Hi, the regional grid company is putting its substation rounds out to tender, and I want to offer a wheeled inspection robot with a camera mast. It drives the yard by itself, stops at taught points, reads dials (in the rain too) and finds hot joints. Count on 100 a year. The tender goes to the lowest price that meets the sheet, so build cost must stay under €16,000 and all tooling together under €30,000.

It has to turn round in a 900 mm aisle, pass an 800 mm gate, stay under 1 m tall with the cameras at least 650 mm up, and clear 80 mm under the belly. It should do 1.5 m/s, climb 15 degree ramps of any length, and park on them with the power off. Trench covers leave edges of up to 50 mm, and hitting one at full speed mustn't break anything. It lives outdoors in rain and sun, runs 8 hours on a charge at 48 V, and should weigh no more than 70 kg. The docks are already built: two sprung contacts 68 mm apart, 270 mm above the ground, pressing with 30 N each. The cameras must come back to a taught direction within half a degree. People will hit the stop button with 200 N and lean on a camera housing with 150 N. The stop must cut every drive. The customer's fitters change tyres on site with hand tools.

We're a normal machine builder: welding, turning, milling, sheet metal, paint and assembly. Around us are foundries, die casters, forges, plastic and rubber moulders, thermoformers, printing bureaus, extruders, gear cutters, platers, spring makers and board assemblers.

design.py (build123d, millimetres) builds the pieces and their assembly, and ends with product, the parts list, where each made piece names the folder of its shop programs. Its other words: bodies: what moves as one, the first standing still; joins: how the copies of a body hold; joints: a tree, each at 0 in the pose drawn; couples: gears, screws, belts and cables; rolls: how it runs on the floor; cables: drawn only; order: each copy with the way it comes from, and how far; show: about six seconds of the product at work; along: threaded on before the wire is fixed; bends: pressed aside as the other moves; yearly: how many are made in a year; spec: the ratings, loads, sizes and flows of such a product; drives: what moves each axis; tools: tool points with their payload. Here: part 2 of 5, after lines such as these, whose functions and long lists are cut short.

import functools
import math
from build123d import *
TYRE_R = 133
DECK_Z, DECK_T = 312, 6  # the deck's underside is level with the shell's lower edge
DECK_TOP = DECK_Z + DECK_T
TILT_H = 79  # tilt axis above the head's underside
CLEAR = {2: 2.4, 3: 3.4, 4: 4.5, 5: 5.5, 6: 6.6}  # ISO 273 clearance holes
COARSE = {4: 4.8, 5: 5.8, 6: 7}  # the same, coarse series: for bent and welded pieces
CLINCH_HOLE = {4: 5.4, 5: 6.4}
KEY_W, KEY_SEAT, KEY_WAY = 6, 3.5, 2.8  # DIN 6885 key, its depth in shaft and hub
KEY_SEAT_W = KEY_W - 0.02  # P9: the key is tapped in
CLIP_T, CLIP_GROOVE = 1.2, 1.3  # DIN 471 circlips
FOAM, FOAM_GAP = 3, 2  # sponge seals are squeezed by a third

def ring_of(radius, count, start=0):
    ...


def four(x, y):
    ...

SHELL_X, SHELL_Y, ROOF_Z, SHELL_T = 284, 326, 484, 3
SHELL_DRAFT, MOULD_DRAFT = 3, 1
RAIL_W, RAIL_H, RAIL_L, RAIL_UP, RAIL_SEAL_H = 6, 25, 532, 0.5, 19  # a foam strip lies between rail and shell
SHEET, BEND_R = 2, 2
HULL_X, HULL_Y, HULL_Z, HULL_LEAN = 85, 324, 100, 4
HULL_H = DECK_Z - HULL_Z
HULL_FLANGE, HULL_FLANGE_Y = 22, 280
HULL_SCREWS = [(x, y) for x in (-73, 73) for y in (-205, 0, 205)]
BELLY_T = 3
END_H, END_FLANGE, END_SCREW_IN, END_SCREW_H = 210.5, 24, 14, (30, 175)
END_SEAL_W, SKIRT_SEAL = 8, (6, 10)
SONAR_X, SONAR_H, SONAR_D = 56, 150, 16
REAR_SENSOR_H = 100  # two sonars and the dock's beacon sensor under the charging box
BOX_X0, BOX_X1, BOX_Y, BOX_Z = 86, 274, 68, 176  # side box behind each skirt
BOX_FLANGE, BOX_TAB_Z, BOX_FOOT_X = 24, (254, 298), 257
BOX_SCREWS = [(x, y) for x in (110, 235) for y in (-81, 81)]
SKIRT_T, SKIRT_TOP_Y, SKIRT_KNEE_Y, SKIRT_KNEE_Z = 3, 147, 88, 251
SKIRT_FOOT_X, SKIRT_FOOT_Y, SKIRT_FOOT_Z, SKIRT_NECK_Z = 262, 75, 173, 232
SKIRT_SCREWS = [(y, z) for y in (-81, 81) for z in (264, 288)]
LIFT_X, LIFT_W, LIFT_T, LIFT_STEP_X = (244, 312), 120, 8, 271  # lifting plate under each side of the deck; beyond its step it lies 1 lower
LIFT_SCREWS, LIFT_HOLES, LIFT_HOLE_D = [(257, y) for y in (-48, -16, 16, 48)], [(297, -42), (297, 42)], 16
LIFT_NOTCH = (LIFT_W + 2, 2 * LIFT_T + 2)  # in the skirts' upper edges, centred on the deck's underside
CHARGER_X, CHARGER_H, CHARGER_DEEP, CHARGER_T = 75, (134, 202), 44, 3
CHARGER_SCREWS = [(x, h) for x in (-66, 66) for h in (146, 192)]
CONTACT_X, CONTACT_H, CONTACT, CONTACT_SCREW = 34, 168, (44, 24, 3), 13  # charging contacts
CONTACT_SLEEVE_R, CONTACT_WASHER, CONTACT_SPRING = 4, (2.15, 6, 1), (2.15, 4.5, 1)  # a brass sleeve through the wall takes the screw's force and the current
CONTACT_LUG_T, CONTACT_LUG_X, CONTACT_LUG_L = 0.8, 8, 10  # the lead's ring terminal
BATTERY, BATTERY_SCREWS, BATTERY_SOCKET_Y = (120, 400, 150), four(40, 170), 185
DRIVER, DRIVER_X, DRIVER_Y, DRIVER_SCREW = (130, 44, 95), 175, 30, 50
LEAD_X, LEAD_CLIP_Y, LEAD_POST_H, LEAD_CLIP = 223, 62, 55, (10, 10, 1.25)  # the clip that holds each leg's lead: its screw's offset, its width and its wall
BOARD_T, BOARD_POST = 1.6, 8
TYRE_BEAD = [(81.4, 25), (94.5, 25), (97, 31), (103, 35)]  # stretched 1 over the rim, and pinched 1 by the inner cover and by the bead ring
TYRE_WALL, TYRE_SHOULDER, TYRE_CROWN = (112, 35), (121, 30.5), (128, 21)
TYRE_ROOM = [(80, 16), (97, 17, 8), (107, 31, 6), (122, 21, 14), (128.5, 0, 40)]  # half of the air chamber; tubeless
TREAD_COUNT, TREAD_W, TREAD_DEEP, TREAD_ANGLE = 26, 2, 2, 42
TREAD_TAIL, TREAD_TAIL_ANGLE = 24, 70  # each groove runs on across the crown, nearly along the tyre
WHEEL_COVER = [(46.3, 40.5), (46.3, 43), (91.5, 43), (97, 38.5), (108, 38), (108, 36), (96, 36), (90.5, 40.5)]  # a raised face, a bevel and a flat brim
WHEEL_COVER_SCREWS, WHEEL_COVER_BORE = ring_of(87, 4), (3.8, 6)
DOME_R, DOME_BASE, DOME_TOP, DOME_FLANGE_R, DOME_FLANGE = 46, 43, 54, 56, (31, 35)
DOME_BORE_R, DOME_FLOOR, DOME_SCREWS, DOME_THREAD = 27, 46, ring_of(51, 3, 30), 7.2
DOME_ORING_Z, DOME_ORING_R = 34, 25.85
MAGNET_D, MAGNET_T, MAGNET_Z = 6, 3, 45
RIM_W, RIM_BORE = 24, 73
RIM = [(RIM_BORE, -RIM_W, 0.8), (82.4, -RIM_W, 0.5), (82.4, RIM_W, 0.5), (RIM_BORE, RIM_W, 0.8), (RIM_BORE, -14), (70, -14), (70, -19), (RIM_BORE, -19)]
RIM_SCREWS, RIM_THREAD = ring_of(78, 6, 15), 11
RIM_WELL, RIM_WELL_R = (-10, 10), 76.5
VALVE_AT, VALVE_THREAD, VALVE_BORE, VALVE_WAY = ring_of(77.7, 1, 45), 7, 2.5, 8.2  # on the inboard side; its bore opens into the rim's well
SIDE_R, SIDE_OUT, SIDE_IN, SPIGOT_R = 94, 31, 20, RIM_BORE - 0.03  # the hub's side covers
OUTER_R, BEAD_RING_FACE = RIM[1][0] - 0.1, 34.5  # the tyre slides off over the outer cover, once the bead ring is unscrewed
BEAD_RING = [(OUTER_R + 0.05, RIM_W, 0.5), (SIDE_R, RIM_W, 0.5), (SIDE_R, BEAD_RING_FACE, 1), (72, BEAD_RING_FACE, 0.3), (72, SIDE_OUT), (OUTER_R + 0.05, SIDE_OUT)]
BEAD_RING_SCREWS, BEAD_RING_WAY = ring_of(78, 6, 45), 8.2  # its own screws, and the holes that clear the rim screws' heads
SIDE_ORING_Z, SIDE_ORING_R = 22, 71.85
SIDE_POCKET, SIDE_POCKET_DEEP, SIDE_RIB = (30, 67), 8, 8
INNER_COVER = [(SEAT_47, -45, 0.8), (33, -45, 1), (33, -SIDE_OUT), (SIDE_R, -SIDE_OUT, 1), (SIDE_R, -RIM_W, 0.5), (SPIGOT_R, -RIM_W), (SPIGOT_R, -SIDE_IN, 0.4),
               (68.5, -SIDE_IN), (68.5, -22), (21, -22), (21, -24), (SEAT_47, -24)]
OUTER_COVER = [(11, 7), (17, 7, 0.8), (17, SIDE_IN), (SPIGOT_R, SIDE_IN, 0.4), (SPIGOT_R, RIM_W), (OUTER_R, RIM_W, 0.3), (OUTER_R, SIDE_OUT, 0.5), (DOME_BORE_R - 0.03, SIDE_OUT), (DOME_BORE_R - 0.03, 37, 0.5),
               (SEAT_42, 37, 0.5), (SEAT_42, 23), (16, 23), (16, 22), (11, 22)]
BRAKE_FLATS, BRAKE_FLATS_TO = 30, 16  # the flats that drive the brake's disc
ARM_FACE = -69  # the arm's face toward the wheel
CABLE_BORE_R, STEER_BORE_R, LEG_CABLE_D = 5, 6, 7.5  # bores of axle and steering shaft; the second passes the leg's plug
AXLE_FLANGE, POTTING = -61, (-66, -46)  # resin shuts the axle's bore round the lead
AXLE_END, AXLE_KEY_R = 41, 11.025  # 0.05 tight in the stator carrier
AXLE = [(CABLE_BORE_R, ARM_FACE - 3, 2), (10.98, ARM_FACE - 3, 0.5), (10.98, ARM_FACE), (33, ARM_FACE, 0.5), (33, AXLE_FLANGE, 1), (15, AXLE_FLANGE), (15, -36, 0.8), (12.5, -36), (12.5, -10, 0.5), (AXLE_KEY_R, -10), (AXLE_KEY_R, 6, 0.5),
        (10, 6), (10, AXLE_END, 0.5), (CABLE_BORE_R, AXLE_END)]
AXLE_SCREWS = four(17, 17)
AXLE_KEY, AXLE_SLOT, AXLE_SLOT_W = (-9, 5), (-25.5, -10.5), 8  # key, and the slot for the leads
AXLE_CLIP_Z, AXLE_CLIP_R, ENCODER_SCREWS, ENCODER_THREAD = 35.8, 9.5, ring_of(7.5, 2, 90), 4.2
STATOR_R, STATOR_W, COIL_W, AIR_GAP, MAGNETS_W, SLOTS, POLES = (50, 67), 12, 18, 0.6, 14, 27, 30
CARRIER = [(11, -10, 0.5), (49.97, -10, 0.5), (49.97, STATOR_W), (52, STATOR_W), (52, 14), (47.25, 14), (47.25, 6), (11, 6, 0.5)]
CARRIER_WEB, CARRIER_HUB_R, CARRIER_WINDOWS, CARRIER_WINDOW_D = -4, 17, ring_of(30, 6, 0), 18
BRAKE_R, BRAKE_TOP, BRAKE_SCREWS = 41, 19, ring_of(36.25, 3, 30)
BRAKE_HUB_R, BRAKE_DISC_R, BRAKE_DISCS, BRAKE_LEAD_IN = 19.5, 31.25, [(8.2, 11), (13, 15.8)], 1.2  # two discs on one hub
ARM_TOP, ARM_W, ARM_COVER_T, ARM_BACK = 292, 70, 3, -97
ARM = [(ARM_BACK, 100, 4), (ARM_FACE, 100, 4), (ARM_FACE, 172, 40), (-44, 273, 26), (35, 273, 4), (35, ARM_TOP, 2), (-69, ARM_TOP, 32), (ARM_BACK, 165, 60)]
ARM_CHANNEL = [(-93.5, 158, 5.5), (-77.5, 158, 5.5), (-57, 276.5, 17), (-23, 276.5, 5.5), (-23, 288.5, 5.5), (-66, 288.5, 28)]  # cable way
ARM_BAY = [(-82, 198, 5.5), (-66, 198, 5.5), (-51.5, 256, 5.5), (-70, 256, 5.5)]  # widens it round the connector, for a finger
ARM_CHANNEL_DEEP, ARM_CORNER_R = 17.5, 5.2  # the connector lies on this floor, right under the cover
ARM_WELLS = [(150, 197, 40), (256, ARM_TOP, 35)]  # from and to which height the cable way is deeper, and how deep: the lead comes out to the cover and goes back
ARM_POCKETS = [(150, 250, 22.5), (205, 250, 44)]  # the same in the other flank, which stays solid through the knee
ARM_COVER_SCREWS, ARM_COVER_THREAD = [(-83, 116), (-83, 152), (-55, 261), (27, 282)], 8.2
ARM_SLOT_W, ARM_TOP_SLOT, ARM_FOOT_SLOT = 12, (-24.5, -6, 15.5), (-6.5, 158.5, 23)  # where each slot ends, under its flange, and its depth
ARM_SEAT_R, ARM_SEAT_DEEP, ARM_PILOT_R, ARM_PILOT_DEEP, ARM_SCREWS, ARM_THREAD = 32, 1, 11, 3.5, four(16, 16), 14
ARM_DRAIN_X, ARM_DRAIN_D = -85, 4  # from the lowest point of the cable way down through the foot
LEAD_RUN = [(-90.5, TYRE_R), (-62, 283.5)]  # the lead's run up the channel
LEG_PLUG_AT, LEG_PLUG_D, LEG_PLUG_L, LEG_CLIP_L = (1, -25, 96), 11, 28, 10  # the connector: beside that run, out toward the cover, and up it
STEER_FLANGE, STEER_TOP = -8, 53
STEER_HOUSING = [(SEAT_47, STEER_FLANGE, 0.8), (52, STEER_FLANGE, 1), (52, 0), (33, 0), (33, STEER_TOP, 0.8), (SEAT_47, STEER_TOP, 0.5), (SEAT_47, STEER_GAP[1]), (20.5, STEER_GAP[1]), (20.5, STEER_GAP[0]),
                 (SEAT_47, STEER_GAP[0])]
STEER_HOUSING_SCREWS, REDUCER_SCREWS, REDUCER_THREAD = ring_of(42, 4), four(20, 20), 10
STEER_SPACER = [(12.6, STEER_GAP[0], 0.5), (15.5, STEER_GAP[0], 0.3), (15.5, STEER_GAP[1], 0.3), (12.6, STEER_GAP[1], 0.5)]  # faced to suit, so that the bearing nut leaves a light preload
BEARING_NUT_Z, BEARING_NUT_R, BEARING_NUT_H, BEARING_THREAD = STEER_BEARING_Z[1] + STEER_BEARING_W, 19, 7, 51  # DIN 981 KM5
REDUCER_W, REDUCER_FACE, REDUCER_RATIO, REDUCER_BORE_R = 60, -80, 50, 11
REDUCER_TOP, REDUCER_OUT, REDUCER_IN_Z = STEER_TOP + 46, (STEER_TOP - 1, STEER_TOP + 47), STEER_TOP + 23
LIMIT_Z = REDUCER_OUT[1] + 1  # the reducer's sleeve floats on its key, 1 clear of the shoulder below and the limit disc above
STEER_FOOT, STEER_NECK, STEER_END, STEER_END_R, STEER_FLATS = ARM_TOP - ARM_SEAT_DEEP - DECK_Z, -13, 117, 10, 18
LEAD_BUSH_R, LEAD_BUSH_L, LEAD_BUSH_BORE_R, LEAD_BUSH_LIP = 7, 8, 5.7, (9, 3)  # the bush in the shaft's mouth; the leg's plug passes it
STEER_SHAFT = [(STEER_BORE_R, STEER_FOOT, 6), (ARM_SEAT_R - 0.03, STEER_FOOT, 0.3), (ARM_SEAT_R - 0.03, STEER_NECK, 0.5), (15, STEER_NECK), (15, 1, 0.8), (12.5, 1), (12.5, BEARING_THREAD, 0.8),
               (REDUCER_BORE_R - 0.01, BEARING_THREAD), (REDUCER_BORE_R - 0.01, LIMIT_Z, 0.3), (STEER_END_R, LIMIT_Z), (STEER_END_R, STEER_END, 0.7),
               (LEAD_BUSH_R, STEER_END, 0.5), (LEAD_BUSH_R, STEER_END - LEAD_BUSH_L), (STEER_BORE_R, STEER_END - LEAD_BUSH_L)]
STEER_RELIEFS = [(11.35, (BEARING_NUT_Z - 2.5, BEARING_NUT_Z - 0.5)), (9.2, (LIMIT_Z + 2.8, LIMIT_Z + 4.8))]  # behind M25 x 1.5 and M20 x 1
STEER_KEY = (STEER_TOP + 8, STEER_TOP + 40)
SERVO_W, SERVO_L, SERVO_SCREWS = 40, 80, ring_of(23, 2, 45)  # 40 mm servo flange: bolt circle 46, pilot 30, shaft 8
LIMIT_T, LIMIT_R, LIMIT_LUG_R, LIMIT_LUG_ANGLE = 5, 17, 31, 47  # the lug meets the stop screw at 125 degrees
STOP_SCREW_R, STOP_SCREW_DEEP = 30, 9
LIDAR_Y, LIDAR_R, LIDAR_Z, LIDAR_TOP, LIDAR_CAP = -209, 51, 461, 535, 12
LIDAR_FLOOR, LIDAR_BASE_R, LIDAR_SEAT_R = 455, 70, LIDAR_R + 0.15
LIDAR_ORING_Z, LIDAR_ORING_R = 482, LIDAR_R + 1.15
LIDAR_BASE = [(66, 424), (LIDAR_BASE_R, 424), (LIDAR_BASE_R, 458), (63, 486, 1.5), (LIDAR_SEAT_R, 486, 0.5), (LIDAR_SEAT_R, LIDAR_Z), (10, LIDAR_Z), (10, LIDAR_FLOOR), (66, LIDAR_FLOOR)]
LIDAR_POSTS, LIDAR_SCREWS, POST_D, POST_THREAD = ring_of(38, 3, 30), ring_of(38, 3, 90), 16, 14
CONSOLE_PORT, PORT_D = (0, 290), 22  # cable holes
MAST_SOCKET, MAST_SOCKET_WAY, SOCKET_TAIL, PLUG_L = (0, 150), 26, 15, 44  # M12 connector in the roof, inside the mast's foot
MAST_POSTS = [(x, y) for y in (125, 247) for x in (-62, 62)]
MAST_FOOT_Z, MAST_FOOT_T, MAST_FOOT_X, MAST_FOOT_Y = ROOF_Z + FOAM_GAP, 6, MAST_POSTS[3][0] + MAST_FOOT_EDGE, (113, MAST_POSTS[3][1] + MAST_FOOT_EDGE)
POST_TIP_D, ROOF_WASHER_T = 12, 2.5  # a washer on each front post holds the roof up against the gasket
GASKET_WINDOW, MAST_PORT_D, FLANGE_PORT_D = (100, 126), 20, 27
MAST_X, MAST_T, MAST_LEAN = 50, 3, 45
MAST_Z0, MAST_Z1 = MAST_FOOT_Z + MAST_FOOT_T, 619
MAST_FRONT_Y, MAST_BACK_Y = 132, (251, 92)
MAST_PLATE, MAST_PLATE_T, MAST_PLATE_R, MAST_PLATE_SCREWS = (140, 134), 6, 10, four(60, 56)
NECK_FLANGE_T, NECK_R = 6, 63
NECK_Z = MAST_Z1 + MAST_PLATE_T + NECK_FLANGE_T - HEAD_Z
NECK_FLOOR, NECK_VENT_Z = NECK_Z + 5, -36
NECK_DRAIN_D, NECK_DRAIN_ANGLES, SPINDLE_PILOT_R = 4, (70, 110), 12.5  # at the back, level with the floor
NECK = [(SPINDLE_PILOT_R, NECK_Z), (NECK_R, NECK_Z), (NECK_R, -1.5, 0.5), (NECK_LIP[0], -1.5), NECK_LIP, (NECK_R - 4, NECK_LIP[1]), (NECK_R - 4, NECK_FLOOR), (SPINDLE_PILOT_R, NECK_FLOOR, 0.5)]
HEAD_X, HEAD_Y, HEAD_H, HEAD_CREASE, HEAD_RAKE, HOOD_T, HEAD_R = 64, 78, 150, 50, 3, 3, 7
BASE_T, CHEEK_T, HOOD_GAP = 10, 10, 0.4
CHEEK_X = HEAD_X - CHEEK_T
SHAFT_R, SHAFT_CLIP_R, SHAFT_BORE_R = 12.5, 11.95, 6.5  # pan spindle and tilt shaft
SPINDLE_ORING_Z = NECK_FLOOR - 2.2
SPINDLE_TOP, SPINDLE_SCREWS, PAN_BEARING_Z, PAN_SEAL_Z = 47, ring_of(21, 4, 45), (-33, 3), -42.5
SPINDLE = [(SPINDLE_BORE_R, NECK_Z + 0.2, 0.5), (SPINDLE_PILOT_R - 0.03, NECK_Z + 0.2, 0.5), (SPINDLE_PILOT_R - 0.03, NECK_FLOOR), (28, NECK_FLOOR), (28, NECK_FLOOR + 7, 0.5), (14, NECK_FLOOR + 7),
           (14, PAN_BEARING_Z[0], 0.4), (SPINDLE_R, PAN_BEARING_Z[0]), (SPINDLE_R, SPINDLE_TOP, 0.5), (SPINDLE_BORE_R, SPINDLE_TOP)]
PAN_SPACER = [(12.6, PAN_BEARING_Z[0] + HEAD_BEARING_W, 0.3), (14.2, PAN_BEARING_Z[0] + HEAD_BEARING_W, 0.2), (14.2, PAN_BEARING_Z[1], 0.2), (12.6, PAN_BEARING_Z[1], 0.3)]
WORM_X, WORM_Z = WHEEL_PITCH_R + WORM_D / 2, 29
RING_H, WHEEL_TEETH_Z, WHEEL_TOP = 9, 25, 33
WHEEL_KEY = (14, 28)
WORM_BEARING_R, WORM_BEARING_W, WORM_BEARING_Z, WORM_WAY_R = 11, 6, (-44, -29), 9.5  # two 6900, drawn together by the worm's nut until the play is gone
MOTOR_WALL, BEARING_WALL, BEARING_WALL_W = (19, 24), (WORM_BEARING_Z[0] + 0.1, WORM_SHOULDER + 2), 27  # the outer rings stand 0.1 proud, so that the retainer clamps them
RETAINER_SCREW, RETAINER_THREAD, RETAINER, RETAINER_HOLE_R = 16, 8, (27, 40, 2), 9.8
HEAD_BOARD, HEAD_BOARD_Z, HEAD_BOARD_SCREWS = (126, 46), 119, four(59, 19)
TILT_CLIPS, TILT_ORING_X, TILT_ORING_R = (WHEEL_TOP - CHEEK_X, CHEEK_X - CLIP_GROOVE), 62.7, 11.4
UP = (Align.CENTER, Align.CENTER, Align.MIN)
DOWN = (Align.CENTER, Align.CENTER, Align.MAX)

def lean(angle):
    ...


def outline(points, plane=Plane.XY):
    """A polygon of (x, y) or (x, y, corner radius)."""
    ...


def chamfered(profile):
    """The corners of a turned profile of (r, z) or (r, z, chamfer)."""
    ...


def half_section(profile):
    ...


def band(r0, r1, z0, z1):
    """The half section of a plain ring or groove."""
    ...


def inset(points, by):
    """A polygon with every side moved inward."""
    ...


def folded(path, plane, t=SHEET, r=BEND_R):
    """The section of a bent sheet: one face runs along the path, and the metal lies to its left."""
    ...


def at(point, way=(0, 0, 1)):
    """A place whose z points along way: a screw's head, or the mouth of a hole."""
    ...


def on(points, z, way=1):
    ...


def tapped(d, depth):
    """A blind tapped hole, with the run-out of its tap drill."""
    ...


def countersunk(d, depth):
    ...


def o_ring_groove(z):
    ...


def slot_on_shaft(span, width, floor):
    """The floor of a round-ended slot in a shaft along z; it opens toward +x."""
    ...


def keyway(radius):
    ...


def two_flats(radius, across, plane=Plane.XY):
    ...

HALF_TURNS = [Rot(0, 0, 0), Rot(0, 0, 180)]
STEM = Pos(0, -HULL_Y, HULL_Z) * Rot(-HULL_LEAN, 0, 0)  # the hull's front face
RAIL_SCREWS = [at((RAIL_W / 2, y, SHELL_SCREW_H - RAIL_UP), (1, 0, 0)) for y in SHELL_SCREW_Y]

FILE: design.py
def make_rail_seal():
    with BuildPart() as seal:
        with Locations((RAIL_W / 2, 0, 1)):
            Box(FOAM, RAIL_L, RAIL_SEAL_H, align=(Align.MIN, Align.CENTER, Align.MIN))
        with Locations(*RAIL_SCREWS):
            Cylinder(CLEAR[4] / 2, 2 * FOAM, align=UP, mode=Mode.SUBTRACT)
    return seal.part


# ================================================================ hull
END_SCREWS = [STEM * at((side * HULL_X, END_SCREW_IN, h), (side, 0, 0)) for side in (1, -1) for h in END_SCREW_H]


def make_hull_side():
    rake = lambda z: HULL_Y - (z - HULL_Z) * lean(HULL_LEAN)
    low, high, relief = HULL_Z + SHEET + BEND_R + 1, DECK_Z - SHEET - BEND_R - 1, HULL_FLANGE_Y + SHEET
    end = [(HULL_FLANGE_Y, low), (relief, low), (relief, HULL_Z + 0.3), (rake(HULL_Z), HULL_Z + 0.3, 1), (rake(DECK_Z), DECK_Z - 0.3, 1), (relief, DECK_Z - 0.3), (relief, high), (HULL_FLANGE_Y, high)]
    with BuildPart() as side:
        extrude(folded([(HULL_X - HULL_FLANGE, HULL_Z), (HULL_X, HULL_Z), (HULL_X, DECK_Z), (HULL_X - HULL_FLANGE, DECK_Z)], Plane.XZ), amount=HULL_FLANGE_Y, both=True)
        for way in (1, -1):
            extrude(outline([(way * p[0], *p[1:]) for p in end], Plane.YZ.offset(HULL_X)), amount=SHEET, dir=(-1, 0, 0))
        with Locations(*[(x, y, DECK_Z) for x, y in HULL_SCREWS if x > 0]):
            Hole(CLINCH_HOLE[5] / 2, HULL_H)
        with Locations(*END_SCREWS[:2], *[HALF_TURNS[1] * place for place in END_SCREWS[2:]]):
            Hole(COARSE[4] / 2, SHEET)
    return side.part


def make_belly_plate():
    with BuildPart() as belly:
        with BuildSketch():
            RectangleRounded(2 * HULL_X, 2 * HULL_Y, 3)
            with Locations(*HULL_SCREWS):
                Circle(COARSE[5] / 2, mode=Mode.SUBTRACT)
            with Locations(*BATTERY_SCREWS):
                Circle(CLEAR[6] / 2, mode=Mode.SUBTRACT)
        extrude(amount=BELLY_T)
    return belly.part


def end_plate(holes):
    x = HULL_X - SHEET
    with BuildPart() as plate:
        extrude(folded([(-x, END_FLANGE), (-x, 0), (x, 0), (x, END_FLANGE)], Plane.XY.offset(FOAM_GAP)), amount=END_H - FOAM_GAP, dir=(0, 0, 1))
        with Locations(*[at((x, END_SCREW_IN, h), (1, 0, 0)) for h in END_SCREW_H]):
            Hole(CLINCH_HOLE[4] / 2, 2 * x)
        for u, h, d in holes:
            with Locations(at((u, 0, h), (0, -1, 0))):
                Hole(d / 2, SHEET)
    return plate.part


def make_end_seal():
    with BuildPart() as seal:
        Box(2 * (HULL_X - SHEET), END_SEAL_W, FOAM)
    return seal.part


def make_front_plate():
    return end_plate([(x, SONAR_H, SONAR_D + 0.3) for x in (-SONAR_X, SONAR_X)])


def make_rear_plate():
    return end_plate([(x, h, 4) for x, h in CHARGER_SCREWS] + [(0, CONTACT_H, PORT_D)] + [(x, REAR_SENSOR_H, SONAR_D + 0.3) for x in (-SONAR_X, 0, SONAR_X)])


def make_side_box():
    top, tab, bend = BOX_Y + BOX_FLANGE, BOX_X1 - SHEET - BEND_R, SHEET + BEND_R
    z0, z1 = BOX_TAB_Z
    wall = [(BOX_FOOT_X, BOX_Z + bend + 2), (tab, z0 - 6), (tab, z1 + 3), (BOX_X1, z1 + 3), (BOX_X1, DECK_Z - 0.3), (BOX_FOOT_X + SHEET, DECK_Z - 0.3),
            (BOX_FOOT_X + SHEET, DECK_Z - bend - 2), (BOX_FOOT_X, DECK_Z - bend - 2)]
    with BuildPart() as box:
        path = [(-top, DECK_Z - SHEET), (-BOX_Y, DECK_Z - SHEET), (-BOX_Y, BOX_Z), (BOX_Y, BOX_Z), (BOX_Y, DECK_Z - SHEET), (top, DECK_Z - SHEET)]
        extrude(folded(path, Plane.YZ.offset(BOX_X0)), amount=BOX_FOOT_X - BOX_X0, dir=(1, 0, 0))
        for way in (1, -1):
            extrude(outline(wall, Plane.XZ.offset(-way * BOX_Y)), amount=SHEET, dir=(0, -way, 0))
            path = [(tab - 3, way * (BOX_Y - SHEET)), (BOX_X1, way * (BOX_Y - SHEET)), (BOX_X1, way * top)]
            extrude(folded(path[::way], Plane.XY.offset(z0)), amount=z1 - z0, dir=(0, 0, 1))
        with Locations(*[at((BOX_X1, y, z), (1, 0, 0)) for y, z in SKIRT_SCREWS]):
            Hole(CLINCH_HOLE[4] / 2, SHEET)
        with Locations(*on(BOX_SCREWS, DECK_Z)):
            Hole(COARSE[5] / 2, SHEET)
        with Locations(*[(DRIVER_X + x, y, BOX_Z + SHEET) for x, y in four(DRIVER_SCREW, DRIVER_Y)]):
            Hole(CLEAR[4] / 2, SHEET)
    return box.part


def make_upper_skirt():
    with BuildPart() as skirt:
        with BuildSketch():
            add(outline([(-SKIRT_KNEE_Y, SKIRT_KNEE_Z, 3), (SKIRT_KNEE_Y, SKIRT_KNEE_Z, 3), (SKIRT_TOP_Y + 2, DECK_Z - 0.5, 1), (-SKIRT_TOP_Y - 2, DECK_Z - 0.5, 1)]))
            with Locations((0, DECK_Z)):
                Rectangle(*LIFT_NOTCH, mode=Mode.SUBTRACT)
            with Locations(*SKIRT_SCREWS):
                Circle(COARSE[4] / 2, mode=Mode.SUBTRACT)
        extrude(amount=SKIRT_T)
    return skirt.part


SKIRT_FOLD = [(SKIRT_FOOT_X - 22, SKIRT_FOOT_Z), (SKIRT_FOOT_X, SKIRT_FOOT_Z), (BOX_X1 + SHEET, SKIRT_KNEE_Z - 2), (BOX_X1 + SHEET, DECK_Z - 0.5)]


def make_skirt_seal():
    """Lies on the lower skirt, and takes the edge of the side box's wall."""
    thick, wide = SKIRT_SEAL
    with BuildPart() as seal:
        extrude(folded(SKIRT_FOLD[1:], Plane.XZ, SHEET + thick, 1), amount=wide / 2, both=True)
        extrude(folded(SKIRT_FOLD[1:], Plane.XZ, SHEET, 1 + thick), amount=wide, both=True, mode=Mode.SUBTRACT)
        split(bisect_by=Plane.XY.offset(BOX_Z + SHEET))
        split(bisect_by=Plane.XY.offset(BOX_TAB_Z[0] - 0.3), keep=Keep.BOTTOM)
    return seal.part


def make_lower_skirt():
    (x, knee), (_, top) = SKIRT_FOLD[2:]
    half = [(SKIRT_FOOT_Y, SKIRT_FOOT_Z - 1), (SKIRT_FOOT_Y, SKIRT_NECK_Z, 10), (SKIRT_KNEE_Y - 1, knee - 3), (SKIRT_KNEE_Y - 1, top + 1)]
    with BuildPart() as skirt:
        extrude(folded(SKIRT_FOLD, Plane.XZ), amount=SKIRT_KNEE_Y, both=True)
        extrude(outline(half + [(-p[0], *p[1:]) for p in half[::-1]], Plane.YZ), amount=x + 1, dir=(1, 0, 0), mode=Mode.INTERSECT)
        with Locations((x, 0, DECK_Z)):
            Box(10, *LIFT_NOTCH, mode=Mode.SUBTRACT)
        with Locations(*[at((x, y, z), (1, 0, 0)) for y, z in SKIRT_SCREWS]):
            Hole(COARSE[4] / 2, SHEET)
    return skirt.part


def make_lifting_plate():
    """A jack goes under its middle, and slings hook into its two holes. Its step clears rail and shell."""
    x0, x1 = LIFT_X
    with BuildPart() as plate:
        with BuildSketch():
            with Locations(((x0 + x1) / 2, 0)):
                RectangleRounded(x1 - x0, LIFT_W, 8)
            for d, places in ((CLEAR[5], LIFT_SCREWS), (LIFT_HOLE_D, LIFT_HOLES)):
                with Locations(*places):
                    Circle(d / 2, mode=Mode.SUBTRACT)
        extrude(amount=-LIFT_T)
        with Locations((LIFT_STEP_X, 0, 0)):
            Box(x1 - x0, LIFT_W + 2, 2, align=(Align.MIN, Align.CENTER, Align.CENTER), mode=Mode.SUBTRACT)
    return plate.part


CHARGER_FACE = Pos(0, -CHARGER_DEEP, CONTACT_H) * Rot(HULL_LEAN, 0, 0) * Plane.XZ.location  # upright, though the hull's end leans


def make_charging_box():
    h0, h1 = CHARGER_H
    side = [(0, h0), (0, h1), *[(-CHARGER_DEEP - (h - CONTACT_H) * lean(HULL_LEAN), h, 4) for h in (h1 - 3, h0 - 3)]]
    room = [(1, p[1]) if p[0] > -10 else p for p in inset(side, CHARGER_T)]
    with BuildPart() as box:
        extrude(outline(side, Plane.YZ), amount=CHARGER_X, both=True)
        extrude(outline(room, Plane.YZ), amount=CHARGER_X - CHARGER_T, both=True, mode=Mode.SUBTRACT)
        with Locations(*[at((x, 0, h), (0, 1, 0)) for x, h in CHARGER_SCREWS]):
            Cylinder(7, CHARGER_DEEP - 3, align=DOWN)
            Hole(1.4, 14)
        with Locations(*[CHARGER_FACE * Pos(x + u, 0) for x in (-CONTACT_X, CONTACT_X) for u in (-CONTACT_SCREW, CONTACT_SCREW)]):
            Hole(CONTACT_SLEEVE_R + 0.15, CHARGER_T + 1)
    return box.part


def make_charging_contact():
    with BuildPart() as contact:
        with BuildSketch():
            RectangleRounded(*CONTACT[:2], 3)
        extrude(amount=CONTACT[2])
        with Locations((-CONTACT_SCREW, 0, CONTACT[2]), (CONTACT_SCREW, 0, CONTACT[2])):
            add(countersunk(4, CONTACT[2]), mode=Mode.SUBTRACT)
    return contact.part


def make_contact_lug():
    """A ring terminal bent up at a right angle; its underside lies on z = 0."""
    with BuildPart() as lug:
        with BuildSketch():
            Circle(4)
            Rectangle(CONTACT_LUG_X, 4, align=(Align.MIN, Align.CENTER))
            Circle(CONTACT_WASHER[0], mode=Mode.SUBTRACT)
        extrude(amount=CONTACT_LUG_T)
        with Locations((CONTACT_LUG_X, 0, 0)):
            Cylinder(2.2, CONTACT_LUG_L, align=UP)
    return lug.part


# ================================================================ lidar base and mast
POST_SHOULDER = ROOF_Z - SHELL_T - ROOF_WASHER_T - DECK_TOP
LIDAR_POST = [(0, 0), (POST_D / 2, 0, 0.3), (POST_D / 2, LIDAR_FLOOR - DECK_TOP, 0.3), (0, LIDAR_FLOOR - DECK_TOP)]
MAST_POST = [(0, 0), (POST_D / 2, 0, 0.3), (POST_D / 2, POST_SHOULDER, 0.3), (POST_TIP_D / 2, POST_SHOULDER), (POST_TIP_D / 2, MAST_FOOT_Z - DECK_TOP, 0.3), (0, MAST_FOOT_Z - DECK_TOP)]


def post(profile):
    with BuildPart() as rod:
        revolve(half_section(profile), Axis.Z)
        with Locations(at((0, 0, profile[-1][1])), at((0, 0, 0), (0, 0, -1))):
            add(tapped(6, POST_THREAD), mode=Mode.SUBTRACT)
    return rod.part


def make_lidar_post():
    return post(LIDAR_POST)


def make_mast_post():
    return post(MAST_POST)


def make_lidar_base():
    with BuildPart() as base:
        revolve(half_section(LIDAR_BASE), Axis.Z)
        revolve(band(LIDAR_R, LIDAR_ORING_R, *o_ring_groove(LIDAR_ORING_Z)), Axis.Z, mode=Mode.SUBTRACT)
        with Locations(*on(LIDAR_POSTS, LIDAR_Z)):
            add(countersunk(6, 10), mode=Mode.SUBTRACT)
        with Locations(*on(LIDAR_SCREWS, LIDAR_Z)):
            Hole(CLEAR[4] / 2, 10)
    return base.part


def foot_plan():
    with BuildSketch() as plan:
        with Locations((0, sum(MAST_FOOT_Y) / 2)):
            RectangleRounded(2 * MAST_FOOT_X, MAST_FOOT_Y[1] - MAST_FOOT_Y[0], 4)
    return plan.sketch


def make_mast_foot():
    """Its countersunk screws centre it on the posts, so the taught views hold after the mast has been off."""
    with BuildPart() as foot:
        with BuildSketch():
            add(foot_plan())
            with Locations(MAST_SOCKET):
                Circle(MAST_SOCKET_WAY / 2, mode=Mode.SUBTRACT)
        extrude(amount=MAST_FOOT_T)
        with Locations(*on(MAST_POSTS, MAST_FOOT_T)):
            add(countersunk(6, MAST_FOOT_T), mode=Mode.SUBTRACT)
    return foot.part


def make_mast_gasket():
    with BuildPart() as gasket:
        with BuildSketch():
            add(foot_plan())
            with Locations(*MAST_POSTS):
                Circle(POST_TIP_D / 2 + 0.5, mode=Mode.SUBTRACT)
            with Locations((0, sum(MAST_FOOT_Y) / 2)):
                RectangleRounded(*GASKET_WINDOW, 10, mode=Mode.SUBTRACT)
        extrude(amount=FOAM)
    return gasket.part


MAST = Pos(0, MAST_FRONT_Y, MAST_Z0) * Rot(MAST_LEAN, 0, 0)  # z runs up the mast's front face, y into its depth
BACK_FOOT, BACK_HEAD = ((MAST.inverse() * Pos(0, y, z)).position for y, z in zip(MAST_BACK_Y, (MAST_Z0, MAST_Z1)))
BACK_LEAN = math.degrees(math.atan2(MAST_BACK_Y[0] - MAST_BACK_Y[1], MAST_Z1 - MAST_Z0))
BACK_L = math.hypot(MAST_BACK_Y[0] - MAST_BACK_Y[1], MAST_Z1 - MAST_Z0) - MAST_T * lean(BACK_LEAN)
MAST_BACK = Pos(0, MAST_BACK_Y[0], MAST_Z0) * Rot(BACK_LEAN, 0, 0) * Pos(0, 0, MAST_T * lean(BACK_LEAN))


def make_mast_channel():
    """Its ends follow foot and plate round both bends, so that the welds shut the rain out."""
    bend, slope, length = 2 * MAST_T, lean(MAST_LEAN), (MAST_Z1 - MAST_Z0) / math.cos(math.radians(MAST_LEAN))
    foot = lambda angle: -(bend - bend * math.cos(math.radians(angle))) * slope  # at that angle round a bend, the outer edge stands on the foot
    head = lambda angle: length - (bend - MAST_T * math.cos(math.radians(angle))) * slope  # and the inner edge carries the plate
    cheek = [(bend, foot(90)), (BACK_FOOT.Y, BACK_FOOT.Z), (BACK_HEAD.Y, BACK_HEAD.Z), (bend, head(90))]
    with BuildPart(mode=Mode.PRIVATE) as corner:
        loft([Rot(0, 0, angle - 90) * band(MAST_T - 1, bend + 1, foot(angle), head(angle)) for angle in range(0, 91, 15)], ruled=True)
        revolve(band(MAST_T, bend, -length, length), Axis.Z, mode=Mode.INTERSECT)
    with BuildPart() as channel:
        Box(MAST_X - bend, MAST_T, head(0), align=Align.MIN)
        with Locations((MAST_X - bend, bend)):
            add(corner.part)
        extrude(outline(cheek, Plane.YZ.offset(MAST_X)), amount=MAST_T, dir=(-1, 0, 0))
        mirror(about=Plane.YZ)
    return channel.part


def make_mast_back():
    with BuildPart() as back:
        Box(2 * (MAST_X - MAST_T) - 0.2, MAST_T, BACK_L, align=(Align.CENTER, Align.MAX, Align.MIN))
    return back.part


def make_mast_plate():
    with BuildPart() as plate:
        with BuildSketch():
            RectangleRounded(*MAST_PLATE, MAST_PLATE_R)
            with Locations(*MAST_PLATE_SCREWS):
                Circle(COARSE[6] / 2, mode=Mode.SUBTRACT)
            Circle(MAST_PORT_D / 2, mode=Mode.SUBTRACT)
        extrude(amount=MAST_PLATE_T)
    return plate.part


# ================================================================ wheel
def tyre_form(deep):
    """The tyre without its tread pattern, deep under the tread."""
    back = lambda p: (p[0], -p[1])
    shoulder, crown = (TYRE_SHOULDER[0] - 0.6 * deep, TYRE_SHOULDER[1] - 0.4 * deep), (TYRE_CROWN[0] - 0.9 * deep, TYRE_CROWN[1] - 0.4 * deep)
    with BuildPart() as form:
        with BuildSketch(Plane.XZ):
            with BuildLine():
                Polyline(back(TYRE_WALL), *map(back, TYRE_BEAD[::-1]), *TYRE_BEAD, TYRE_WALL)
                ThreePointArc(TYRE_WALL, shoulder, crown)
                ThreePointArc(crown, (TYRE_R - deep, 0), back(crown))
                ThreePointArc(back(crown), back(shoulder), back(TYRE_WALL))
            make_face()
        revolve(axis=Axis.Z)
    return form.part


def make_tyre():
    with BuildPart(mode=Mode.PRIVATE) as sipe:
        with Locations(Pos(TYRE_R - 4, 14, 1) * Rot(TREAD_ANGLE, 0, 0)):
            Box(22, TREAD_W, 41, align=UP)
        with Locations(Pos(TYRE_R - 4, 14, 1) * Rot(TREAD_TAIL_ANGLE, 0, 0) * Pos(0, 0, 0.5)):
            Box(22, TREAD_W, TREAD_TAIL, align=DOWN)
        add(tyre_form(TREAD_DEEP), mode=Mode.SUBTRACT)
    with BuildPart() as tyre:
        add(tyre_form(0))
        with PolarLocations(0, TREAD_COUNT, 3):
            add([sipe.part, mirror(sipe.part, Plane.XY, mode=Mode.PRIVATE).rotate(Axis.Z, 180 / TREAD_COUNT)], mode=Mode.SUBTRACT)
        revolve(outline(TYRE_ROOM + [(r, -z, *corner) for r, z, *corner in TYRE_ROOM[-2::-1]], Plane.XZ), Axis.Z, mode=Mode.SUBTRACT)
    return tyre.part


VALVE = on(VALVE_AT, -RIM_W, -1)[0]


def make_tyre_valve():
    with BuildPart() as valve:  # ISO 4570 8V1, with its cap
        revolve(half_section([(1, -6), (2.5, -6, 0.4), (2.5, 0), (4, 0), (4, 10), (4.7, 10), (4.7, 20, 1), (0, 20), (0, 8), (1, 8)]), Axis.Z)
    return valve.part


def screw_wells():
    """The wells for the heads of the wheel cover's screws, with their draft."""
    r, deep = WHEEL_COVER_BORE
    with BuildPart() as wells:
        with Locations(*on(WHEEL_COVER_SCREWS, WHEEL_COVER[1][1])):
            Cone(r, r + deep * lean(2 * MOULD_DRAFT), deep, align=DOWN)
    return wells.part


def make_wheel_cover():
    face = WHEEL_COVER[1][1]
    with BuildPart() as cover:
        revolve(half_section(WHEEL_COVER), Axis.Z)
        with Locations(*on(WHEEL_COVER_SCREWS, BEAD_RING_FACE)):
            Cone(5.7, 6, face - 2 - BEAD_RING_FACE, align=UP)
        with Locations(*on(WHEEL_COVER_SCREWS, face)):
            Hole(CLEAR[4] / 2, face - BEAD_RING_FACE)
        add(screw_wells(), mode=Mode.SUBTRACT)
    return cover.part


DOME = [(0, DOME_TOP), (0, DOME_FLOOR), (DOME_BORE_R, DOME_FLOOR), (DOME_BORE_R, DOME_FLANGE[0], 0.5), (DOME_FLANGE_R, DOME_FLANGE[0]), (DOME_FLANGE_R, DOME_FLANGE[1]), (DOME_R, DOME_FLANGE[1]), (DOME_R, DOME_BASE)]
DOME_SPHERE_R = (DOME_R ** 2 + (DOME_TOP - DOME_BASE) ** 2) / (2 * (DOME_TOP - DOME_BASE))


def make_hub_dome():
    z0, z1 = DOME_FLANGE
    with BuildPart() as dome:
        with BuildSketch(Plane.XZ):
            with BuildLine():
                Polyline(*chamfered(DOME))
                RadiusArc((DOME_R, DOME_BASE), (0, DOME_TOP), -DOME_SPHERE_R)
            make_face()
        revolve(axis=Axis.Z)
        with Locations((0, 0, MAGNET_Z)):
            Cylinder(MAGNET_D / 2 + 0.05, MAGNET_T, align=UP, mode=Mode.SUBTRACT)
        with Locations(*on(DOME_SCREWS, z1)):
            Hole(CLEAR[4] / 2, z1 - z0)
    return dome.part


def make_rim():
    with BuildPart() as rim:
        revolve(half_section(RIM), Axis.Z)
        with Locations(*on(RIM_SCREWS, RIM_W), *on(RIM_SCREWS, -RIM_W, -1)):
            add(tapped(4, RIM_THREAD), mode=Mode.SUBTRACT)
        revolve(band(RIM_WELL_R, SIDE_R, *RIM_WELL), Axis.Z, mode=Mode.SUBTRACT)
        with Locations(VALVE):
            add(tapped(5, VALVE_THREAD), mode=Mode.SUBTRACT)
            Hole(VALVE_BORE / 2, RIM_W + RIM_WELL[0] + 1)
    return rim.part


def rib_pockets(z):
    """Six pockets between the ribs of a side cover."""
    with BuildSketch(Plane.XY.offset(z)) as pockets:
        Circle(SIDE_POCKET[1])
        Circle(SIDE_POCKET[0], mode=Mode.SUBTRACT)
        with PolarLocations(0, 3, 30):
            Rectangle(2 * SIDE_R, SIDE_RIB, mode=Mode.SUBTRACT)
        fillet(pockets.vertices(), 6.5)
    return pockets.sketch


def side_cover(profile, way):
    with BuildPart() as cover:
        revolve(half_section(profile), Axis.Z)
        revolve(band(SIDE_ORING_R, SIDE_R, *o_ring_groove(way * SIDE_ORING_Z)), Axis.Z, mode=Mode.SUBTRACT)
        extrude(rib_pockets(way * SIDE_IN), amount=SIDE_POCKET_DEEP, dir=(0, 0, way), mode=Mode.SUBTRACT)
        with Locations(*on(RIM_SCREWS, way * SIDE_OUT, way)):
            Hole(CLEAR[4] / 2, SIDE_OUT - RIM_W)
    return cover.part


def make_inner_hub_cover():
    with BuildPart() as cover:
        add(side_cover(INNER_COVER, -1))
        with Locations(*on(VALVE_AT, -RIM_W)):
            Hole(VALVE_WAY / 2, SIDE_OUT - RIM_W)
    return cover.part


def make_outer_hub_cover():
    with BuildPart() as cover:
        add(side_cover(OUTER_COVER, 1))
        revolve(band(DOME_ORING_R, DOME_BORE_R, *o_ring_groove(DOME_ORING_Z)), Axis.Z, mode=Mode.SUBTRACT)
        with Locations(*[(side * (BRAKE_FLATS / 2 + 5), 0, BRAKE_FLATS_TO) for side in (1, -1)]):
            Box(10, 30, 20, align=DOWN, mode=Mode.SUBTRACT)
        with Locations(*on(BEAD_RING_SCREWS, SIDE_OUT)):
            Hole(2, SIDE_OUT - RIM_W)
        with Locations(*on(DOME_SCREWS, SIDE_OUT)):
            add(tapped(4, DOME_THREAD), mode=Mode.SUBTRACT)
    return cover.part


def make_bead_ring():
    """The rim's outer flange. It comes off alone, so that a tyre is changed with motor and brake shut."""
    with BuildPart() as flange:
        revolve(half_section(BEAD_RING), Axis.Z)
        for places, d in ((BEAD_RING_SCREWS, CLEAR[4]), (RIM_SCREWS, BEAD_RING_WAY)):
            with Locations(*on(places, BEAD_RING_FACE)):
                Hole(d / 2, BEAD_RING_FACE - SIDE_OUT)
        with Locations(*on(WHEEL_COVER_SCREWS, BEAD_RING_FACE)):
            Hole(2, BEAD_RING_FACE - RIM_W)
    return flange.part

def make_axle():
    with BuildPart() as axle:
        revolve(half_section(AXLE), Axis.Z)
        revolve(band(AXLE_CLIP_R, 12, AXLE_CLIP_Z, AXLE_CLIP_Z + CLIP_GROOVE), Axis.Z, mode=Mode.SUBTRACT)
        extrude(slot_on_shaft(AXLE_KEY, KEY_SEAT_W, 11 - KEY_SEAT), amount=10, mode=Mode.SUBTRACT)
        extrude(slot_on_shaft(AXLE_SLOT, AXLE_SLOT_W, 0), amount=15, mode=Mode.SUBTRACT)
        with Locations(*on(AXLE_SCREWS, ARM_FACE, -1)):
            Hole(3, AXLE_FLANGE - ARM_FACE)
        with Locations(*on(ENCODER_SCREWS, AXLE_END)):
            add(tapped(2, ENCODER_THREAD), mode=Mode.SUBTRACT)
    return axle.part


def make_stator_carrier():
    with BuildPart() as carrier:
        revolve(half_section(CARRIER), Axis.Z)
        revolve(band(CARRIER_HUB_R, CARRIER[5][0], CARRIER_WEB, 10), Axis.Z, mode=Mode.SUBTRACT)
        extrude(keyway(CARRIER[0][0]), amount=20, both=True, mode=Mode.SUBTRACT)
        with Locations(*on(CARRIER_WINDOWS, CARRIER_WEB)):
            Hole(CARRIER_WINDOW_D / 2, 10)
        with Locations(*on(BRAKE_SCREWS, CARRIER_WEB)):
            Hole(2, 10)
    return carrier.part


def make_hub_stator():
    with BuildPart() as stack:
        with BuildSketch():
            Circle(STATOR_R[1])
            Circle(STATOR_R[0], mode=Mode.SUBTRACT)
            with PolarLocations(STATOR_R[1], SLOTS):
                Rectangle(4, 2.5, mode=Mode.SUBTRACT)
        extrude(amount=STATOR_W, both=True)
    return stack.part


def make_hub_windings():
    with BuildPart() as coils:
        for way in (1, -1):
            with BuildSketch(Plane.XY.offset(way * STATOR_W)):
                Circle(STATOR_R[1] - 2.5)
                Circle(STATOR_R[0] + 3, mode=Mode.SUBTRACT)
                with PolarLocations(STATOR_R[1] - 3, SLOTS):
                    Rectangle(18, 1.5, mode=Mode.SUBTRACT)
            extrude(amount=way * (COIL_W - STATOR_W))
    return coils.part


def make_hall_board():
    with BuildPart() as board:
        with BuildSketch(Plane.XY.offset(-COIL_W)):
            Circle(STATOR_R[1])
            Circle(STATOR_R[0] + 4, mode=Mode.SUBTRACT)
            with Locations((STATOR_R[1], 0)):
                Rectangle(40, 40, mode=Mode.INTERSECT)
        extrude(amount=-1.2)
    return board.part


def make_magnet_ring():
    with BuildPart() as ring:
        with BuildSketch():
            Circle(RIM_BORE - 0.03)
            Circle(STATOR_R[1] + AIR_GAP, mode=Mode.SUBTRACT)
            with PolarLocations(STATOR_R[1] + AIR_GAP, POLES):
                Rectangle(5, 1, mode=Mode.SUBTRACT)
        extrude(amount=MAGNETS_W, both=True)
    return ring.part


def make_brake_body():
    with BuildPart() as brake:
        revolve(band(BRAKE_HUB_R + 0.5, BRAKE_R, CARRIER_WEB, BRAKE_TOP), Axis.Z)
        for z0, z1 in BRAKE_DISCS:
            revolve(band(BRAKE_HUB_R, BRAKE_DISC_R + 0.5, z0 - 0.2, z1 + 0.2), Axis.Z, mode=Mode.SUBTRACT)
        revolve(band(BRAKE_R - 1, BRAKE_R + 1, 4.5, 5), Axis.Z, mode=Mode.SUBTRACT)  # air gap under the armature
        with Locations(*on(BRAKE_SCREWS, BRAKE_TOP)):
            add(countersunk(4, BRAKE_TOP - CARRIER_WEB), mode=Mode.SUBTRACT)
    return brake.part


def make_brake_disc():
    """The lead-in of its hub is wider than the discs can lie off centre."""
    r, across, top = OUTER_COVER[1][0] + 0.05, BRAKE_FLATS + 0.1, BRAKE_DISCS[1][1]
    with BuildPart() as disc:
        revolve(band(0, BRAKE_HUB_R, BRAKE_DISCS[0][0], top), Axis.Z)
        for span in BRAKE_DISCS:
            revolve(band(0, BRAKE_DISC_R, *span), Axis.Z)
        extrude(two_flats(r, across), amount=20, mode=Mode.SUBTRACT)
        loft([two_flats(r, across, Plane.XY.offset(top - BRAKE_LEAD_IN)), two_flats(r + BRAKE_LEAD_IN, across + 2 * BRAKE_LEAD_IN, Plane.XY.offset(top))], ruled=True, mode=Mode.SUBTRACT)
    return disc.part


def make_wheel_encoder():
    with BuildPart() as board:
        Cylinder(10, BOARD_T, align=UP)
        Box(5, 5, BOARD_T + 0.8, align=UP)
        with Locations(*on(ENCODER_SCREWS, BOARD_T)):
            Hole(CLEAR[2] / 2)
    return board.part


# ================================================================ arm and steering
ARM_DRAIN = at((ARM_DRAIN_X, 0, ARM[0][1]), (0, 0, -1))
LEG_RUN = Pos(LEAD_RUN[0][0], 0, LEAD_RUN[0][1]) * Rot(0, math.degrees(math.atan2(*(b - a for a, b in zip(*LEAD_RUN)))), 0)
LEG_PLUG = LEG_RUN * Pos(*LEG_PLUG_AT)


def arm_pocket(way, low, high):
    """The stretch of the cable way's outline between two heights, on one flank."""
    with BuildSketch(Plane.XZ.offset(-way * ARM_W / 2)) as pocket:
        add(outline(ARM_CHANNEL))
        with Locations((0, (low + high) / 2)):
            Rectangle(-2 * ARM_BACK, high - low, mode=Mode.INTERSECT)
        fillet(pocket.vertices().filter_by(lambda v: min(abs(v.Y - low), abs(v.Y - high)) < 0.01), ARM_CORNER_R)
    return pocket.sketch


def make_wheel_arm():
    with BuildPart() as arm:
        extrude(outline(ARM, Plane.XZ), amount=ARM_W / 2, both=True)
        for points in (ARM_CHANNEL, ARM_BAY):
            extrude(outline(points, Plane.XZ.offset(ARM_W / 2)), amount=ARM_CHANNEL_DEEP, dir=(0, 1, 0), mode=Mode.SUBTRACT)
        for way, pockets in ((-1, ARM_WELLS), (1, ARM_POCKETS)):
            for low, high, deep in pockets:
                extrude(arm_pocket(way, low, high), amount=deep, dir=(0, -way, 0), mode=Mode.SUBTRACT)
            with Locations(*[at((x, way * ARM_W / 2, z), (0, way, 0)) for x, z in ARM_COVER_SCREWS]):
                add(tapped(4, ARM_COVER_THREAD), mode=Mode.SUBTRACT)
        with Locations((0, 0, ARM_TOP)):
            Hole(ARM_SEAT_R, ARM_SEAT_DEEP)
        with BuildSketch(Plane.XY.offset(ARM_TOP)):
            SlotCenterPoint((ARM_TOP_SLOT[0] / 2, ARM_TOP_SLOT[1] / 2), (0, 0), ARM_SLOT_W)
        extrude(amount=-ARM_TOP_SLOT[2], mode=Mode.SUBTRACT)
        with Locations(*on(ARM_SCREWS, ARM_TOP - ARM_SEAT_DEEP)):
            add(tapped(6, ARM_THREAD), mode=Mode.SUBTRACT)
        with Locations(at((ARM_FACE, 0, TYRE_R), (1, 0, 0))):
            Hole(ARM_PILOT_R, ARM_PILOT_DEEP)
        with BuildSketch(Plane.YZ.offset(ARM_FACE)):
            SlotCenterPoint((ARM_FOOT_SLOT[0] / 2, (TYRE_R + ARM_FOOT_SLOT[1]) / 2), (0, TYRE_R), ARM_SLOT_W)
        extrude(amount=-ARM_FOOT_SLOT[2], mode=Mode.SUBTRACT)
        with Locations(*[at((ARM_FACE, y, TYRE_R + z), (1, 0, 0)) for y, z in AXLE_SCREWS]):
            Hole(CLEAR[6] / 2, ARM_FACE - ARM_BACK)
        with Locations(ARM_DRAIN):
            Hole(ARM_DRAIN_D / 2, TYRE_R - ARM[0][1])
    return arm.part


def make_motor_plug():
    with BuildPart() as plug:
        revolve(half_section([(0, -LEG_PLUG_L), (LEG_PLUG_D / 2, -LEG_PLUG_L, 1.2), (LEG_PLUG_D / 2, 0), (4, 0), (4, 9, 0.5), (0, 9)]), Axis.Z)
        with Locations((4, 0, 0)):
            Box(1.2, 1.5, 9, align=UP)  # its key
    return plug.part


def make_leg_socket():
    with BuildPart() as socket:
        revolve(half_section([(0, LEG_PLUG_L), (LEG_PLUG_D / 2, LEG_PLUG_L, 1.2), (LEG_PLUG_D / 2, 0), (4, 0, 0.3), (4, 9.5), (0, 9.5)]), Axis.Z)
        with Locations((4, 0, 0)):
            Box(1.4, 1.7, 9.5, align=UP, mode=Mode.SUBTRACT)
    return socket.part


def make_plug_clip():
    r = LEG_PLUG_D / 2
    with BuildPart() as clip:
        with BuildSketch(Plane.XY.offset(-2 - LEG_CLIP_L)):
            Circle(r + 0.8)
            with Locations((0, ARM_CHANNEL_DEEP - ARM_W / 2 - LEG_PLUG_AT[1])):
                Rectangle(LEG_PLUG_D, 3, align=(Align.CENTER, Align.MAX))
            Circle(r, mode=Mode.SUBTRACT)
            Rectangle(LEG_PLUG_D - 1, LEG_PLUG_D, align=(Align.CENTER, Align.MAX), mode=Mode.SUBTRACT)
        extrude(amount=LEG_CLIP_L)
    return clip.part


def make_arm_cover():
    with BuildPart() as cover:
        with BuildSketch():
            add(outline(ARM))
            with Locations(*ARM_COVER_SCREWS):
                Circle(CLEAR[4] / 2, mode=Mode.SUBTRACT)
        extrude(amount=ARM_COVER_T)
    return cover.part


def make_steering_housing():
    with BuildPart() as housing:
        revolve(half_section(STEER_HOUSING), Axis.Z)
        with Locations(*on(STEER_HOUSING_SCREWS, 0)):
            Hole(CLEAR[5] / 2, -STEER_FLANGE)
        with Locations(*on(REDUCER_SCREWS, STEER_TOP)):
            add(tapped(4, REDUCER_THREAD), mode=Mode.SUBTRACT)
    return housing.part


def make_steering_shaft():
    with BuildPart() as shaft:
        revolve(half_section(STEER_SHAFT), Axis.Z)
        for r, span in STEER_RELIEFS:
            revolve(band(r, 13, *span), Axis.Z, mode=Mode.SUBTRACT)
        extrude(slot_on_shaft(STEER_KEY, KEY_SEAT_W, REDUCER_BORE_R - KEY_SEAT), amount=10, mode=Mode.SUBTRACT)
        with Locations(*[(0, way * (STEER_FLATS / 2 + 2), LIMIT_Z) for way in (1, -1)]):  # flats for the limit disc
            Box(2 * STEER_END_R, 4, STEER_END - LIMIT_Z, align=UP, mode=Mode.SUBTRACT)
        with Locations(*on(ARM_SCREWS, STEER_NECK)):
            add(countersunk(6, 10), mode=Mode.SUBTRACT)
    return shaft.part


def make_lead_bush():
    """Its rounded mouth keeps the leg's lead off the turning steel."""
    (lip_r, lip_h), r = LEAD_BUSH_LIP, LEAD_BUSH_BORE_R
    with BuildPart() as bush:
        revolve(outline([(r, 0.5 - LEAD_BUSH_L, 0.5), (LEAD_BUSH_R, 0.5 - LEAD_BUSH_L, 0.5), (LEAD_BUSH_R, 0), (lip_r, 0), (lip_r, lip_h, 0.5), (r, lip_h, 2.5)], Plane.XZ), Axis.Z)
    return bush.part


def make_lead_clip():
    """A P-clip: the lead runs along y, above the origin."""
    reach, width, wall = LEAD_CLIP
    r = LEG_CABLE_D / 2
    with BuildPart() as clip:
        with BuildSketch(Plane.XZ):
            Rectangle(reach + 4, 2 * wall, align=(Align.MIN, Align.MIN))
            with Locations((0, r + wall)):
                Circle(r + wall)
                Circle(r, mode=Mode.SUBTRACT)
        extrude(amount=width / 2, both=True)
        with Locations((reach, 0, 2 * wall)):
            Hole(CLEAR[3] / 2)
    return clip.part


def make_steering_spacer():
    with BuildPart() as spacer:
        revolve(half_section(STEER_SPACER), Axis.Z)
    return spacer.part


def make_limit_disc():
    with BuildPart() as disc:
        with BuildSketch():
            Circle(LIMIT_LUG_R)
            Polygon((0, 0), (40, -40 * lean(LIMIT_LUG_ANGLE)), (40, 40 * lean(LIMIT_LUG_ANGLE)), align=None, mode=Mode.INTERSECT)
            Circle(LIMIT_R)
            add(two_flats(STEER_END_R + 0.2, STEER_FLATS + 0.4), rotation=90, mode=Mode.SUBTRACT)
        extrude(amount=LIMIT_T)
    return disc.part


def make_bearing_nut():
    with BuildPart() as nut:
        revolve(half_section([(12.5, 0), (16, 0), (BEARING_NUT_R, 1.7), (BEARING_NUT_R, BEARING_NUT_H), (12.5, BEARING_NUT_H)]), Axis.Z)
        with PolarLocations(BEARING_NUT_R, 4):
            Box(4, 5, BEARING_NUT_H, align=UP, mode=Mode.SUBTRACT)
    return nut.part


SERVO_PLACE = Plane((REDUCER_FACE, 0, REDUCER_IN_Z), x_dir=(0, 1, 0), z_dir=(1, 0, 0)).location  # z runs from the motor's face into the reducer


def make_reducer_housing():
    with BuildPart() as case:
        with BuildSketch(Plane.XY.offset(STEER_TOP)):
            RectangleRounded(REDUCER_W, REDUCER_W, 8)
        extrude(amount=REDUCER_TOP - STEER_TOP)
        with Locations((0, 0, STEER_TOP)):
            Cylinder(STEER_HOUSING[5][0] - 0.02, 1.5, align=DOWN)
        with Locations((-STOP_SCREW_R, 0, REDUCER_TOP)):
            Cylinder(8, STOP_SCREW_DEEP + 3, align=DOWN)
        with Locations(SERVO_PLACE):
            Cylinder(21, -REDUCER_FACE - REDUCER_W / 2, align=UP)  # planetary stages
            Box(42, 42, 9, align=UP)
            Cylinder(15, 3, align=UP, mode=Mode.SUBTRACT)
            Cylinder(9.3, -REDUCER_FACE - 10, align=UP, mode=Mode.SUBTRACT)
        revolve(half_section([(r, STEER_TOP + z) for r, z in [(0, -8), (15.2, -8), (15.2, 5), (24.5, 5), (24.5, 40), (15.2, 40), (15.2, 52), (0, 52)]]), Axis.Z, mode=Mode.SUBTRACT)
        with Locations(*on(REDUCER_SCREWS, REDUCER_TOP)):
            CounterBoreHole(CLEAR[4] / 2, 3.8, 4.5, REDUCER_TOP - STEER_TOP)
        with Locations((-STOP_SCREW_R, 0, REDUCER_TOP)):
            Hole(4, STOP_SCREW_DEEP)
        with Locations(*[SERVO_PLACE * place for place in on(SERVO_SCREWS, 0, -1)]):
            Hole(2, 9)
    return case.part


def make_reducer_output():
    z0, z1 = REDUCER_OUT
    with BuildPart() as sleeve:
        revolve(half_section([(REDUCER_BORE_R, z0, 0.5), (15, z0), (15, z0 + 7), (24, z0 + 7), (24, z0 + 14), (15, z0 + 17), (15, z1), (REDUCER_BORE_R, z1)]), Axis.Z)  # with its bevel crown
        extrude(keyway(REDUCER_BORE_R), amount=z1, dir=(0, 0, 1), mode=Mode.SUBTRACT)
    return sleeve.part


def make_reducer_input():
    with BuildPart() as shaft:
        revolve(half_section([(4, 5), (9, 5), (9, 56), (6.5, 64), (0, 64), (0, 26), (4, 26)]), Axis.Z)
        with Locations((4, 0, 5)):
            Box(2.8, 3, 21, align=UP, mode=Mode.SUBTRACT)  # keyway
    return shaft.part


def make_servo_case():
    with BuildPart() as case:
        with BuildSketch():
            RectangleRounded(SERVO_W, SERVO_W, 2)
        extrude(amount=-SERVO_L)
        with Locations(*on(ring_of(25, 4, 45), -5)):
            Cylinder(6.2, SERVO_L, align=DOWN, mode=Mode.SUBTRACT)
        Cylinder(14.98, 2.5, align=UP)
        with Locations((0, SERVO_W / 2, 14 - SERVO_L)):
            Box(14, 12, 18)  # socket for power and encoder
        revolve(half_section([(0, 3), (4.1, 3), (4.1, -12), (10.5, -12), (10.5, -54), (4.1, -54), (4.1, -66), (0, -66)]), Axis.Z, mode=Mode.SUBTRACT)
        with Locations(*on(SERVO_SCREWS, 0)):
            Hole(CLEAR[4] / 2, 5)
    return case.part


def make_servo_rotor():
    with BuildPart() as rotor:
        revolve(half_section([(0, 25), (4, 25, 0.5), (4, -12.3), (10, -12.3), (10, -53.7), (4, -53.7), (4, -65), (0, -65)]), Axis.Z)
        extrude(slot_on_shaft((8, 24), 3, 2), amount=3.2)  # its key
    return rotor.part


# ================================================================ head
HEAD_SIDE = [(HEAD_Y, 0), (HEAD_Y, HEAD_H), (HEAD_RAKE - HEAD_Y, HEAD_H), (-HEAD_Y, HEAD_CREASE), (-HEAD_Y, 0)]
PAN_DRIVE = Pos(0, 0, BASE_T)
TILT_DRIVE = Plane((-CHEEK_X, 0, TILT_H), x_dir=(0, 0, 1), z_dir=(1, 0, 0)).location
WORM_PLACE = Plane((WORM_X, 0, WORM_Z), x_dir=(0, 0, 1), z_dir=(0, 1, 0)).location
STEPPER_PLACE = Plane((WORM_X, MOTOR_WALL[1], WORM_Z), x_dir=(1, 0, 0), z_dir=(0, -1, 0)).location
RETAINER_PLACE = Plane((WORM_X, WORM_BEARING_Z[0], WORM_Z), x_dir=(1, 0, 0), z_dir=(0, -1, 0)).location
RETAINER_TAPS = [at((WORM_X, BEARING_WALL[0], WORM_Z + z), (0, -1, 0)) for z in (-RETAINER_SCREW, RETAINER_SCREW)]
HEAD_BOARD_PLACE = Plane((CHEEK_X - BOARD_POST, 0, HEAD_BOARD_Z), x_dir=(0, -1, 0), z_dir=(-1, 0, 0)).location


def make_neck_flange():
    with BuildPart() as flange:
        with BuildSketch():
            RectangleRounded(*MAST_PLATE, MAST_PLATE_R)
            with Locations(*MAST_PLATE_SCREWS):
                Circle(CLEAR[6] / 2, mode=Mode.SUBTRACT)
            Circle(FLANGE_PORT_D / 2, mode=Mode.SUBTRACT)
        extrude(amount=NECK_FLANGE_T)
        with Locations(*on(SPINDLE_SCREWS, 0, -1)):
            add(countersunk(5, NECK_FLANGE_T), mode=Mode.SUBTRACT)
    return flange.part


NECK_VENT = at((0, -NECK_R, NECK_VENT_Z), (0, -1, 0))
NECK_DRAINS = [Rot(0, 0, angle) * at((NECK_R, 0, NECK_FLOOR + 1.5), (1, 0, 0)) for angle in NECK_DRAIN_ANGLES]


def make_neck():
    with BuildPart() as neck:
        revolve(half_section(NECK), Axis.Z)
        with Locations(*on(SPINDLE_SCREWS, NECK_FLOOR)):
            Hole(CLEAR[5] / 2, NECK_FLOOR - NECK_Z)
        with Locations(NECK_VENT):
            Hole(2.5, 6)
        with Locations(*NECK_DRAINS):
            Hole(NECK_DRAIN_D / 2, 6)
    return neck.part


def make_pan_spindle():
    with BuildPart() as spindle:
        revolve(half_section(SPINDLE), Axis.Z)
        revolve(band(SHAFT_CLIP_R, 14, BASE_T + WHEEL_TOP, BASE_T + WHEEL_TOP + CLIP_GROOVE), Axis.Z, mode=Mode.SUBTRACT)
        extrude(slot_on_shaft([BASE_T + z for z in WHEEL_KEY], KEY_SEAT_W, SHAFT_R - KEY_SEAT), amount=10, mode=Mode.SUBTRACT)
        with Locations(*on(SPINDLE_SCREWS, NECK_FLOOR, -1)):
            Hole(2.5, 7)
        revolve(band(TILT_ORING_R, 14, *o_ring_groove(SPINDLE_ORING_Z)), Axis.Z, mode=Mode.SUBTRACT)
    return spindle.part


def make_pan_spacer():
    with BuildPart() as spacer:
        revolve(half_section(PAN_SPACER), Axis.Z)
    return spacer.part
